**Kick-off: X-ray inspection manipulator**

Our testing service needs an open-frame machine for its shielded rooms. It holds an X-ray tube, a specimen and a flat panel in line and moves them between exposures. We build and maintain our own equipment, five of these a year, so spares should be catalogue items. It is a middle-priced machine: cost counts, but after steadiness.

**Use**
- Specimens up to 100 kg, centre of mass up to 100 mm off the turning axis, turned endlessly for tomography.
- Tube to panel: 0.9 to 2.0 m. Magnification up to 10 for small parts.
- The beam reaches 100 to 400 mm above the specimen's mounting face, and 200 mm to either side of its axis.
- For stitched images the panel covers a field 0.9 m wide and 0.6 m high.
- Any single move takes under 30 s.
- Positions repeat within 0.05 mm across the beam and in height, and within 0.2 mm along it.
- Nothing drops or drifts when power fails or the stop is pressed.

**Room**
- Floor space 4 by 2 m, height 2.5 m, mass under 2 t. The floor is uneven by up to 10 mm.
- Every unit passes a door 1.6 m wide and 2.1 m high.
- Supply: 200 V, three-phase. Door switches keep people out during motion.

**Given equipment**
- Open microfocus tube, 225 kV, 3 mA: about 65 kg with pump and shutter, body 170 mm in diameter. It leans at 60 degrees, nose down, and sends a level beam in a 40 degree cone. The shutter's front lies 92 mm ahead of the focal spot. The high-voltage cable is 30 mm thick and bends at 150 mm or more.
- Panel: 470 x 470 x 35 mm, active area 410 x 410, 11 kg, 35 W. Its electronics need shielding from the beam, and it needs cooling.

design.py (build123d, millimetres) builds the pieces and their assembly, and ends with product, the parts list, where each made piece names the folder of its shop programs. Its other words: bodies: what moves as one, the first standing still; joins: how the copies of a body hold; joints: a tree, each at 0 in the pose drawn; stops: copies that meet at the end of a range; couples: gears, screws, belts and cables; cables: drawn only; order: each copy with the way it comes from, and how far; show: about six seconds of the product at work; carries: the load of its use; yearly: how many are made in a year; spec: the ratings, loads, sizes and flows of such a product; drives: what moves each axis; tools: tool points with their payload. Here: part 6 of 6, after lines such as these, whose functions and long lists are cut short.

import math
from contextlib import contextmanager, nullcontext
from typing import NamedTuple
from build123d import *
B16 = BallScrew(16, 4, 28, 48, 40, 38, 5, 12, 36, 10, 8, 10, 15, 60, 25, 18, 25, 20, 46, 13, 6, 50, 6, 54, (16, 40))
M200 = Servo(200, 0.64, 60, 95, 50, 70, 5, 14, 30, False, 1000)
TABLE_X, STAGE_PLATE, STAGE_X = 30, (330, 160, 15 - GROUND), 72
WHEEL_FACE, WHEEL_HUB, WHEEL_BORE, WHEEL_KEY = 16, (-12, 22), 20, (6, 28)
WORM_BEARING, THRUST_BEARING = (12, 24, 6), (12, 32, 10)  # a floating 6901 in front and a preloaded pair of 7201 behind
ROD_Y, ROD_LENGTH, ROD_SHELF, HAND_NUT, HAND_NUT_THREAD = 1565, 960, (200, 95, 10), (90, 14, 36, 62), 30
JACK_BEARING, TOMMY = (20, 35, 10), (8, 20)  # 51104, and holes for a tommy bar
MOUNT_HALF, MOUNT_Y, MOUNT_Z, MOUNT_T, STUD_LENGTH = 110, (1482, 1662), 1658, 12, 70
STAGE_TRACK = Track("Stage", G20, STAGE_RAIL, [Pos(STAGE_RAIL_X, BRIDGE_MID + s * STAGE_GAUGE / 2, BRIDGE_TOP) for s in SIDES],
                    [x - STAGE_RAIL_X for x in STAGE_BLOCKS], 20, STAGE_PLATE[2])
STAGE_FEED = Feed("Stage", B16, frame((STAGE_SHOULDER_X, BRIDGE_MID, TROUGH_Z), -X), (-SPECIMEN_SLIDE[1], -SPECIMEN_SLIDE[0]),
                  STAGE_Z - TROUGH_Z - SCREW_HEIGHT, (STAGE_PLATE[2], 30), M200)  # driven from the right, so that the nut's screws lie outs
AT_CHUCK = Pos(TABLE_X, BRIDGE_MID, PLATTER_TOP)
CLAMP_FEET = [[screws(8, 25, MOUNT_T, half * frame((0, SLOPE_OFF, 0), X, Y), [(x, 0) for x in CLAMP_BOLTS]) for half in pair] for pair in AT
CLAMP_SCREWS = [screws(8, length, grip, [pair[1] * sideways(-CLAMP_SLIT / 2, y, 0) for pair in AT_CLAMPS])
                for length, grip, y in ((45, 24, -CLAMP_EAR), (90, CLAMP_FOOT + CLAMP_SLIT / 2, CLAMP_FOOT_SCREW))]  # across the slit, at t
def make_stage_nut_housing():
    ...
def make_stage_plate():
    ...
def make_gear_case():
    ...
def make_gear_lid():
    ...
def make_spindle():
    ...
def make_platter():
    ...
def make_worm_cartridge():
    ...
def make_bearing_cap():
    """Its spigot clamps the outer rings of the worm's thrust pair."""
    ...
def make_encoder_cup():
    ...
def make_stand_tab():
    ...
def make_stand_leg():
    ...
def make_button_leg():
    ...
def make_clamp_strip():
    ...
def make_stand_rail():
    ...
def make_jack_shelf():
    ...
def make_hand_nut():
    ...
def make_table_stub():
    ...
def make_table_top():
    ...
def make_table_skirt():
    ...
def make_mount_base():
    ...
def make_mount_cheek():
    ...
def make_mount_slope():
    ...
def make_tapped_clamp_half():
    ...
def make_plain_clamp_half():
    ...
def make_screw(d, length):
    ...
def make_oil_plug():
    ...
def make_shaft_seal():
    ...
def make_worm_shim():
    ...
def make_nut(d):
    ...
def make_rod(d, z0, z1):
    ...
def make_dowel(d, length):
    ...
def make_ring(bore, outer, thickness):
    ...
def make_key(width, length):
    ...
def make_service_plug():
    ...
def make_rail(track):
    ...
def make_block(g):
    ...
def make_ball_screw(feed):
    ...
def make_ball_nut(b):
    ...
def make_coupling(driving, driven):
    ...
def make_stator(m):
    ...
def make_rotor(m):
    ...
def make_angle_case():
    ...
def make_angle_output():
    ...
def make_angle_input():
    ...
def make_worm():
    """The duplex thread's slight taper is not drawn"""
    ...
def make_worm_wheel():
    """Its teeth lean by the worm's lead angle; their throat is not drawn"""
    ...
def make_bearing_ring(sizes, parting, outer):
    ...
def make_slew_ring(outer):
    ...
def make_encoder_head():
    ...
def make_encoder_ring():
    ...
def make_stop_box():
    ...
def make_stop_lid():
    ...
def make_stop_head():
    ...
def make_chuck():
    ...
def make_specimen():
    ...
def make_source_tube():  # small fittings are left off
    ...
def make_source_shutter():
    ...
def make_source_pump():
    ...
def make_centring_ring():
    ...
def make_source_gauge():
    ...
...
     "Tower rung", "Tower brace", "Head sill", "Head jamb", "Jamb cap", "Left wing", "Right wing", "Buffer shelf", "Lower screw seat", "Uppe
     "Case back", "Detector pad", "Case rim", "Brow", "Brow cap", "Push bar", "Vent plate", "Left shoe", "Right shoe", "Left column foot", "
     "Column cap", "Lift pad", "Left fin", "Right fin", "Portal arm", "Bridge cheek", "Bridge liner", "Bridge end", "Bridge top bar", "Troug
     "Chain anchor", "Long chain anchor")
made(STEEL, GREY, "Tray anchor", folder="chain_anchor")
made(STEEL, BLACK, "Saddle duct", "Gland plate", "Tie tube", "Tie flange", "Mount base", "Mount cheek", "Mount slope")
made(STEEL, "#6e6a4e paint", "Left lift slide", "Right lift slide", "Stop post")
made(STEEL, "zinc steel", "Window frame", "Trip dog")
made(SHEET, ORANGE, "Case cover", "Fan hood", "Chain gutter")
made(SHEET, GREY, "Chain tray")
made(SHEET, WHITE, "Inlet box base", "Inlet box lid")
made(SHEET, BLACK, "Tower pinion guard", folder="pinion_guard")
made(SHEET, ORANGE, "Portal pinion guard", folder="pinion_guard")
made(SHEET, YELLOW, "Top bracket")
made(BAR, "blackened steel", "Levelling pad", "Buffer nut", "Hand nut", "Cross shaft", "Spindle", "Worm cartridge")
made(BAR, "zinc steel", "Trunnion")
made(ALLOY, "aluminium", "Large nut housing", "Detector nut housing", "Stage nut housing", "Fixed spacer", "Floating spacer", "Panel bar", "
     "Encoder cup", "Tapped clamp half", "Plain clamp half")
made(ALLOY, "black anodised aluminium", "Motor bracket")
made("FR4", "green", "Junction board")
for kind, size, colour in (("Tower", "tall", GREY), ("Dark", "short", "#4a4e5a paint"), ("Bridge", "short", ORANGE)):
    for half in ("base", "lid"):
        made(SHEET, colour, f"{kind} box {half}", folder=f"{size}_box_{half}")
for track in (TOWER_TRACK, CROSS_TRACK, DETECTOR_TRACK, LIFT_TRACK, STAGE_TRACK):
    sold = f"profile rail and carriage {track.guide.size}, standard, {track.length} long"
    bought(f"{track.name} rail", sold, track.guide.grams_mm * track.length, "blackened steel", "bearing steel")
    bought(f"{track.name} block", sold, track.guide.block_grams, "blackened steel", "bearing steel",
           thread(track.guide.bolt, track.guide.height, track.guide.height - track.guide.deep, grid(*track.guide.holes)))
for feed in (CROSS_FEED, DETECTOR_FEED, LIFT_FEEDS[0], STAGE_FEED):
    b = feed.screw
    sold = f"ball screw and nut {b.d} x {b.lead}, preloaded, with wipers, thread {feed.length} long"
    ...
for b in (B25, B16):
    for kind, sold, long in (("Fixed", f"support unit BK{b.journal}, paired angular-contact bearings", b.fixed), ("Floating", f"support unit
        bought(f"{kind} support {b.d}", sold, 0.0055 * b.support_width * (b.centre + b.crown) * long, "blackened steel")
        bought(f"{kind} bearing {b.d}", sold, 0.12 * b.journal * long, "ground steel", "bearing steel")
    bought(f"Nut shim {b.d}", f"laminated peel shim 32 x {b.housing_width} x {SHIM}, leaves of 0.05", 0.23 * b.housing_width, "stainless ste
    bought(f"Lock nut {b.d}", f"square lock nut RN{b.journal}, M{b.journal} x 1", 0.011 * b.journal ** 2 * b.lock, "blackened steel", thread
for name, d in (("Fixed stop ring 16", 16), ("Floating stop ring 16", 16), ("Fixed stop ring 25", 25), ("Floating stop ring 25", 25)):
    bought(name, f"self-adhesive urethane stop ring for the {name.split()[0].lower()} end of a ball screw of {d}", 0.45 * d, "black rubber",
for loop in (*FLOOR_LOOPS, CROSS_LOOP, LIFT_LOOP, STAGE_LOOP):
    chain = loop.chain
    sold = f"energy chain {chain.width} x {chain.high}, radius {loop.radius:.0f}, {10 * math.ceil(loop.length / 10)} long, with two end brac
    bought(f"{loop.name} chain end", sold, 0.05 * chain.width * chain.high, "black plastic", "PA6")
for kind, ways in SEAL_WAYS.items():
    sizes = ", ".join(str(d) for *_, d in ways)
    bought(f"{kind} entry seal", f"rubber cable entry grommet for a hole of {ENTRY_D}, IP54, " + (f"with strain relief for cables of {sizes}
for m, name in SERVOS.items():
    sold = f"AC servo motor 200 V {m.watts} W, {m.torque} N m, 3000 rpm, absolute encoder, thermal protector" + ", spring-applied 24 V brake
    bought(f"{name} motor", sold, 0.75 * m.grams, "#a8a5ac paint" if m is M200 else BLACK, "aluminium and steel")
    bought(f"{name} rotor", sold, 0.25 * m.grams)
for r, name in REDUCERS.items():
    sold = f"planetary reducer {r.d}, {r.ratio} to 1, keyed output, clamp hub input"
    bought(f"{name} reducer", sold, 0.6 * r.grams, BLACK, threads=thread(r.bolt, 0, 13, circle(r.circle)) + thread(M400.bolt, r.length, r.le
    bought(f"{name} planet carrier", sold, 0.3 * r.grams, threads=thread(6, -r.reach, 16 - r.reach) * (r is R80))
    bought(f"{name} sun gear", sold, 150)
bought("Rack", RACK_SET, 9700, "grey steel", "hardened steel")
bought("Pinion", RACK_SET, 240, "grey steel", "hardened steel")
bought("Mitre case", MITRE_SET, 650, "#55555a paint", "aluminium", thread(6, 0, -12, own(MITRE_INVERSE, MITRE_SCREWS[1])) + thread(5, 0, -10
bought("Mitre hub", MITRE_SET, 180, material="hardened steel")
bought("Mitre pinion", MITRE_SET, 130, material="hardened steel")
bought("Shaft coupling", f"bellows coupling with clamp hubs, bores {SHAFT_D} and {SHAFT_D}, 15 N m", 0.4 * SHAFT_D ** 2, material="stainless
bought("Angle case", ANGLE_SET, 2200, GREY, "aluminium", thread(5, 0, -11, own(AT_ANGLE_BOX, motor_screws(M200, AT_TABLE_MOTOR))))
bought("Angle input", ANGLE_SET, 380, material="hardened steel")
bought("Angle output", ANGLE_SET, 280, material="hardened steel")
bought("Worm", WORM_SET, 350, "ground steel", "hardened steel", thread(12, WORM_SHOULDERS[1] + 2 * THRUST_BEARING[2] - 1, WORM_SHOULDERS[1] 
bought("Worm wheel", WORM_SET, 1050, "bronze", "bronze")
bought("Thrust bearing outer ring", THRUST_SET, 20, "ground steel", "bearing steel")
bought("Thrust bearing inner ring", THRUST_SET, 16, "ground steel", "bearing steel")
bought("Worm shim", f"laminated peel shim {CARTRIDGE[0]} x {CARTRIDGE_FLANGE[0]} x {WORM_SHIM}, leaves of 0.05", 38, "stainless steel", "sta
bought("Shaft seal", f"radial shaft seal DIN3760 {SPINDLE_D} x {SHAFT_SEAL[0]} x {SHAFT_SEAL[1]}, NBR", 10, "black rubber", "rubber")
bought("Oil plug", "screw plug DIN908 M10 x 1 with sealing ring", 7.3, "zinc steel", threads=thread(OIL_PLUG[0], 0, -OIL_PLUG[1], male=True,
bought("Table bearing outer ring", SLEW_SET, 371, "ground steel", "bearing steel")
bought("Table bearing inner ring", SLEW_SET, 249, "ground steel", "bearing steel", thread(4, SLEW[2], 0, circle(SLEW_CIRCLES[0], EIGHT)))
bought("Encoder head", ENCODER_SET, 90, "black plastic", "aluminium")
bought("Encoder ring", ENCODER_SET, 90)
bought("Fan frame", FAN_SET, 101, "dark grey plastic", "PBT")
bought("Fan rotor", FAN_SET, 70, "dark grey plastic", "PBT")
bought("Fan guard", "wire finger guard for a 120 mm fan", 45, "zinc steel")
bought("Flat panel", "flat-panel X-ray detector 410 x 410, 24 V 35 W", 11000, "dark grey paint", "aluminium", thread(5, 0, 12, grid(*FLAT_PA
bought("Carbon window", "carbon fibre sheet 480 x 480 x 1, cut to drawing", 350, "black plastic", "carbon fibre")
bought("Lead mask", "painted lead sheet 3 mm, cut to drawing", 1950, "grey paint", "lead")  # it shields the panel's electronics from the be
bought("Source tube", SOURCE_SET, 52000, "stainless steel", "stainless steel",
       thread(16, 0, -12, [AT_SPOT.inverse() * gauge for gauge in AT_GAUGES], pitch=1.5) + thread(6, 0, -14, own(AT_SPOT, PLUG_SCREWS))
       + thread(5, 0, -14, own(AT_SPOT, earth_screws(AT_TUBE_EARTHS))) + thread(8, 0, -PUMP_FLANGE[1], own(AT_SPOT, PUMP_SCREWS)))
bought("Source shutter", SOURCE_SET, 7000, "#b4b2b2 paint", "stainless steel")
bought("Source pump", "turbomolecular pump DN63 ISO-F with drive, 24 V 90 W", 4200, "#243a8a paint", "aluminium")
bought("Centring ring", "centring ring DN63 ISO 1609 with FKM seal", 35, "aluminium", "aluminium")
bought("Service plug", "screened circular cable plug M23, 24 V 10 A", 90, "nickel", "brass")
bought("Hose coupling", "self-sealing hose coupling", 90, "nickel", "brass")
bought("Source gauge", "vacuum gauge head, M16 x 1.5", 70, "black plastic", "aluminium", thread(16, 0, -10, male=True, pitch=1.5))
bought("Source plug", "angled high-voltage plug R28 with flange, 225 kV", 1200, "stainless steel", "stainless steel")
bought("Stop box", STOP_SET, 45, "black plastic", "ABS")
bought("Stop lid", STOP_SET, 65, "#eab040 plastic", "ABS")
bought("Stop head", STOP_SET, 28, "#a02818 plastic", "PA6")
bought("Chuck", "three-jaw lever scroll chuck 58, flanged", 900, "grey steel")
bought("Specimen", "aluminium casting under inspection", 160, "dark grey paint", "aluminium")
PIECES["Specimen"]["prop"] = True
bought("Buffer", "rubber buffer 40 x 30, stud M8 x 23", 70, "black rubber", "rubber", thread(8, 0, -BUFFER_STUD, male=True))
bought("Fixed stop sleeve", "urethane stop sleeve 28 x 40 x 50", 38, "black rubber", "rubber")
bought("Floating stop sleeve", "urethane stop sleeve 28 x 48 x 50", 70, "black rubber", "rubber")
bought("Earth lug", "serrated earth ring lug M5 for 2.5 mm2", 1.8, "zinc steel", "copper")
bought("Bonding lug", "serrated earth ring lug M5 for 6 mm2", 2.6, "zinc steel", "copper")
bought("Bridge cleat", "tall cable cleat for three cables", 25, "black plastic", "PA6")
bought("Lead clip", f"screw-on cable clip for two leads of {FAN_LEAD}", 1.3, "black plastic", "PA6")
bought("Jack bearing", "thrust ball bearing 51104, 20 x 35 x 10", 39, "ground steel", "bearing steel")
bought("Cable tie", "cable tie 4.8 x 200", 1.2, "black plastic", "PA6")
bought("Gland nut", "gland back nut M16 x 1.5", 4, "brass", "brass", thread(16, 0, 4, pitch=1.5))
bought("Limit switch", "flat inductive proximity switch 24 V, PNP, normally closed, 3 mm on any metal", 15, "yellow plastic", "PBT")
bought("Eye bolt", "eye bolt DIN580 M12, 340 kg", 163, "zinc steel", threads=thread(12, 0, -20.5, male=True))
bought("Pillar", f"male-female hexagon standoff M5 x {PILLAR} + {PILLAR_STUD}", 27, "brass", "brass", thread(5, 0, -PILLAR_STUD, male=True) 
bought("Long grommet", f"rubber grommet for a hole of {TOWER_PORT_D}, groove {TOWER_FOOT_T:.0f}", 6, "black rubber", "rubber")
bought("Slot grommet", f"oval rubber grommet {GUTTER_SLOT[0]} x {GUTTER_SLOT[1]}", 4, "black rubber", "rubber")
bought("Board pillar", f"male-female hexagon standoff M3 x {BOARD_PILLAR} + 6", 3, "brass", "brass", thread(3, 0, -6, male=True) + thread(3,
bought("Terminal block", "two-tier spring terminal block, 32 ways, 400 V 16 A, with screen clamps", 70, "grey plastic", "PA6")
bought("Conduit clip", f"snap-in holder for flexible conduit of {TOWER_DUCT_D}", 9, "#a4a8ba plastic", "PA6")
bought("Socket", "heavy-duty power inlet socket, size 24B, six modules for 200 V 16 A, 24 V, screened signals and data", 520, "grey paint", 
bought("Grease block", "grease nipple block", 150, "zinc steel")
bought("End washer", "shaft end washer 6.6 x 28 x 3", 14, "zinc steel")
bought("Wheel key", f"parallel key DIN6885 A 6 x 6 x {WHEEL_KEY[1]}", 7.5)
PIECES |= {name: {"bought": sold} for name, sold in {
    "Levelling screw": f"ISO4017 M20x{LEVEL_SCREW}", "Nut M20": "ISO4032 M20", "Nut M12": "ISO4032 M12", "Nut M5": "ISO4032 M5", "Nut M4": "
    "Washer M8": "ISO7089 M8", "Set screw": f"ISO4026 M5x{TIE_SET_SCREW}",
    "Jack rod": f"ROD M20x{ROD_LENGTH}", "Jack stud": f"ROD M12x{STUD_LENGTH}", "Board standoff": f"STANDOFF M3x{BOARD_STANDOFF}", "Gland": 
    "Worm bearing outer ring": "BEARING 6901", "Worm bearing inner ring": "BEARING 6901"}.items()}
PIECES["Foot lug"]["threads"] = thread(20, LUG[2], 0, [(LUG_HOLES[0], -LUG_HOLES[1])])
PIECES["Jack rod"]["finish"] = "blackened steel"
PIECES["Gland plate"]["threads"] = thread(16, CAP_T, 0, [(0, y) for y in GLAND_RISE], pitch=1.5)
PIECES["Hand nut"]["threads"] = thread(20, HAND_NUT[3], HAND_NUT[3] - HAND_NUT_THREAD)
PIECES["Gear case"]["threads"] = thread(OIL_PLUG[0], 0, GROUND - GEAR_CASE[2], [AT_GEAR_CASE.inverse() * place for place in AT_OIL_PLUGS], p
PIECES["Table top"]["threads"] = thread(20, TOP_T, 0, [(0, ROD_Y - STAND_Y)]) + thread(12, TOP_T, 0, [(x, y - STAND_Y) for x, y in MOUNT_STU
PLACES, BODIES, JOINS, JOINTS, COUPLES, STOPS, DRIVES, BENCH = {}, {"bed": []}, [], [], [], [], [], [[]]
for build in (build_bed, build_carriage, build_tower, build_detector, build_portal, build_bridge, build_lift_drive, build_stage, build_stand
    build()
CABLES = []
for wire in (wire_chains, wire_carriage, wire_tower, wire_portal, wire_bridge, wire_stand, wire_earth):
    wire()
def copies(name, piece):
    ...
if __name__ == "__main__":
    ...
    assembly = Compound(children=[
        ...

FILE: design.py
        *copies("Stage ball screw", make_ball_screw(STAGE_FEED)),  # Stage ball screw
        *copies("Stage ball nut", make_ball_nut(STAGE_FEED.screw)),  # Stage ball nut
        *copies("Stage nut housing", make_stage_nut_housing()),  # Stage nut housing
        *copies("Stage coupling", make_coupling(STAGE_FEED.motor.shaft, B16.drive)),  # Stage coupling
        *copies("Table motor", make_stator(M200)),  # Table motor
        *copies("Table rotor", make_rotor(M200)),  # Table rotor
        *copies("Stage rail", make_rail(STAGE_TRACK)),  # Stage rail
        *copies("Stage block", make_block(STAGE_TRACK.guide)),  # Stage block
        *copies("Stage plate", make_stage_plate()),  # Stage plate
        *copies("Gear case", make_gear_case()),  # Gear case
        *copies("Gear lid", make_gear_lid()),  # Gear lid
        *copies("Table bearing outer ring", make_slew_ring(True)),  # Table bearing outer ring
        *copies("Table bearing inner ring", make_slew_ring(False)),  # Table bearing inner ring
        *copies("Spindle", make_spindle()),  # Spindle
        *copies("Encoder head", make_encoder_head()),  # Encoder head
        *copies("Encoder ring", make_encoder_ring()),  # Encoder ring
        *copies("Screw M3x20", make_screw(3, 20)),  # Screw M3x20
        *copies("Encoder cup", make_encoder_cup()),  # Encoder cup
        *copies("Shaft seal", make_shaft_seal()),  # Shaft seal
        *copies("Screw M3x25", make_screw(3, 25)),  # Screw M3x25
        *copies("Wheel key", make_key(*WHEEL_KEY)),  # Wheel key
        *copies("Worm wheel", make_worm_wheel()),  # Worm wheel
        *copies("Dowel 5x30", make_dowel(5, 30)),  # Dowel 5x30
        *copies("Screw M4x35", make_screw(4, 35)),  # Screw M4x35
        *copies("Worm", make_worm()),  # Worm
        *copies("Worm shim", make_worm_shim()),  # Worm shim
        *copies("Worm cartridge", make_worm_cartridge()),  # Worm cartridge
        *copies("Thrust bearing outer ring", make_bearing_ring(THRUST_BEARING, 23.5, True)),  # Thrust bearing outer ring
        *copies("Thrust bearing inner ring", make_bearing_ring(THRUST_BEARING, 23.5, False)),  # Thrust bearing inner ring
        *copies("Worm bearing outer ring", make_bearing_ring(WORM_BEARING, 15.8, True)),  # Worm bearing outer ring
        *copies("Worm bearing inner ring", make_bearing_ring(WORM_BEARING, 15.8, False)),  # Worm bearing inner ring
        *copies("Bearing cap", make_bearing_cap()),  # Bearing cap
        *copies("Oil plug", make_oil_plug()),  # Oil plug
        *copies("Angle case", make_angle_case()),  # Angle case
        *copies("Angle output", make_angle_output()),  # Angle output
        *copies("Angle input", make_angle_input()),  # Angle input
        *copies("Screw M6x80", make_screw(6, 80)),  # Screw M6x80
        *copies("Platter", make_platter()),  # Platter
        *copies("Screw M4x25", make_screw(4, 25)),  # Screw M4x25
        *copies("Chuck", make_chuck()),  # Chuck
        *copies("Specimen", make_specimen()),  # Specimen
        *copies("Stand tab", make_stand_tab()),  # Stand tab
        *copies("Stand leg", make_stand_leg()),  # Stand leg
        *copies("Button leg", make_button_leg()),  # Button leg
        *copies("Stand rail", make_stand_rail()),  # Stand rail
        *copies("Clamp strip", make_clamp_strip()),  # Clamp strip
        *copies("Jack shelf", make_jack_shelf()),  # Jack shelf
        *copies("Screw M12x25", make_screw(12, 25)),  # Screw M12x25
        *copies("Jack bearing", make_ring(*JACK_BEARING)),  # Jack bearing
        *copies("Hand nut", make_hand_nut()),  # Hand nut
        *copies("Table top", make_table_top()),  # Table top
        *copies("Table stub", make_table_stub()),  # Table stub
        *copies("Table skirt", make_table_skirt()),  # Table skirt
        *copies("Jack rod", make_rod(20, -ROD_LENGTH, 0)),  # Jack rod
        *copies("Screw M8x16", make_screw(8, 16)),  # Screw M8x16
        *copies("Jack stud", make_rod(12, -STUD_LENGTH, 0)),  # Jack stud
        *copies("Nut M12", make_nut(12)),  # Nut M12
        *copies("Mount base", make_mount_base()),  # Mount base
        *copies("Mount cheek", make_mount_cheek()),  # Mount cheek
        *copies("Mount slope", make_mount_slope()),  # Mount slope
        *copies("Source tube", make_source_tube()),  # Source tube
        *copies("Source shutter", make_source_shutter()),  # Source shutter
        *copies("Centring ring", make_centring_ring()),  # Centring ring
        *copies("Source pump", make_source_pump()),  # Source pump
        *copies("Source plug", make_source_plug()),  # Source plug
        *copies("Source gauge", make_source_gauge()),  # Source gauge
        *copies("Tapped clamp half", make_tapped_clamp_half()),  # Tapped clamp half
        *copies("Plain clamp half", make_plain_clamp_half()),  # Plain clamp half
        *copies("Screw M8x90", make_screw(8, 90)),  # Screw M8x90
        *copies("Service plug", make_service_plug()),  # Service plug
        *copies("Hose coupling", make_service_plug()),  # Hose coupling
        *copies("Stop box", make_stop_box()),  # Stop box
        *copies("Screw M4x8", make_screw(4, 8)),  # Screw M4x8
        *copies("Stop lid", make_stop_lid()),  # Stop lid
        *copies("Stop head", make_stop_head()),  # Stop head
    ])

product = {
    "name": "X-ray inspection gantry",
    "yearly": 5,
    "pieces": PIECES,
    "bodies": BODIES,
    "joins": JOINS,
    "joints": JOINTS,  # ranges run from stop to stop; the controller keeps wide or tall work clear of shutter and window
    "stops": STOPS,
    "couples": COUPLES,
    "drives": DRIVES,
    "tools": [{"on": "Platter-1", "at": xyz(AT_CHUCK), "payload_kg": 100}],  # heavy work is clamped to the work table, which takes the chuck's place
    # Cabinet, high-voltage generator, cooler and backing pump stand apart and are left out; cables and hoses end at the bed's two sockets and at plugs on the floor.
    # Rails: 200 V three-phase, 20 A, from the cabinet's main contactor to seven servo amplifiers; 24 V 15 A from the cabinet's supply, fused at 2 A
    # on each junction board; 5 V 0.3 A from each amplifier to its encoder; 225 kV 3 mA from the generator.
    # Each socket feeds one frame by two screened trunks in an energy chain: one with 1 mm2 cores for motors, brakes and earth, one with pairs for encoders, switches and data.
    # Upper socket, tower chain, carriage box: tower travel (400 W, 8 A peak, brake 0.4 A), tower cross (400 W, 8 A peak), four limit switches and the frame switch; on through
    #   the cross chain to the tower box: detector lift (200 W, 5 A peak, brake 0.4 A), two limit switches, two fans, and the panel's supply and data in the grey duct.
    #   Its power trunk has 14 cores and its signal trunk 16 pairs.
    # Lower socket, portal chain, portal box: portal travel (400 W, 8 A peak, brake 0.4 A), specimen lift (200 W, 5 A peak, brake 0.4 A), four limit switches; on through
    #   the lift chain to the bridge box: specimen slide (200 W, 5 A peak), two limit switches, and by the stage chain the turntable (200 W, 5 A peak) and its ring encoder.
    #   Its power trunk has 17 cores and its signal trunk 16 pairs.
    # Each motor has its own amplifier and one screened lead with encoder pairs and, where there is a brake, a pair from the amplifier's brake relay.
    # Cables in the energy chains are of a grade that flexes at 5 diameters; the turntable's motor lead has four cores of 0.5 mm2 and its encoder a lead of its own.
    # Motor leads join their trunks on the boxes' terminal blocks. Limit switches and fans plug into the junction boards, whose trunk leads to the amplifiers' overtravel inputs.
    # The frame switch, on the carriage's terminal block, opens the overtravel inputs of both travels in the closing direction.
    # The stop button's two contacts reach the safety relay by a cable of their own: it drops the contactor, the four brakes and the generator.
    # The room's door switches lie in the same circuit, so nobody is near the open frames while they move. Panel (2 A) and pump (5 A) have their own fuses in the cabinet.
    # The tube's controller reads the three gauges and drives lens (2 A) and shutter (0.5 A) through the control cable; two hoses cool the target, one leads to the backing pump.
    # The tube is bonded with 6 mm2 to its generator and, by stand and bed, to the sockets. Each frame has its earth lead; detector and stage are earthed by the cores of their cables.
    "cables": CABLES,
    "order": BENCH[0],
    "show": [
        {"move": {"tower travel": -700, "portal travel": -600, "specimen lift": -300, "specimen slide": 180}, "seconds": 1.5},  # out and down, to load
        {"move": {"portal travel": 45, "specimen lift": 70, "specimen slide": -TABLE_X, "detector lift": 10}, "seconds": 1.5},  # onto the beam's axis, at eight times magnification
        {"move": {"turntable": 360}, "seconds": 2, "steady": True},  # one turn of projections
        {"move": {"tower cross": -250, "detector lift": 150}, "seconds": 1},  # the panel tiles a larger field
        {"move": {"tower cross": 250}, "seconds": 1},
        {"move": {"tower cross": 0, "detector lift": 0, "tower travel": 0, "portal travel": 0, "specimen lift": 0, "specimen slide": 0}, "seconds": 1},
    ],
    "carries": [{"on": ["Platter-1"], "newtons": 981}],
    "spec": {"grams": 1_650_000, "volts": 200},
}
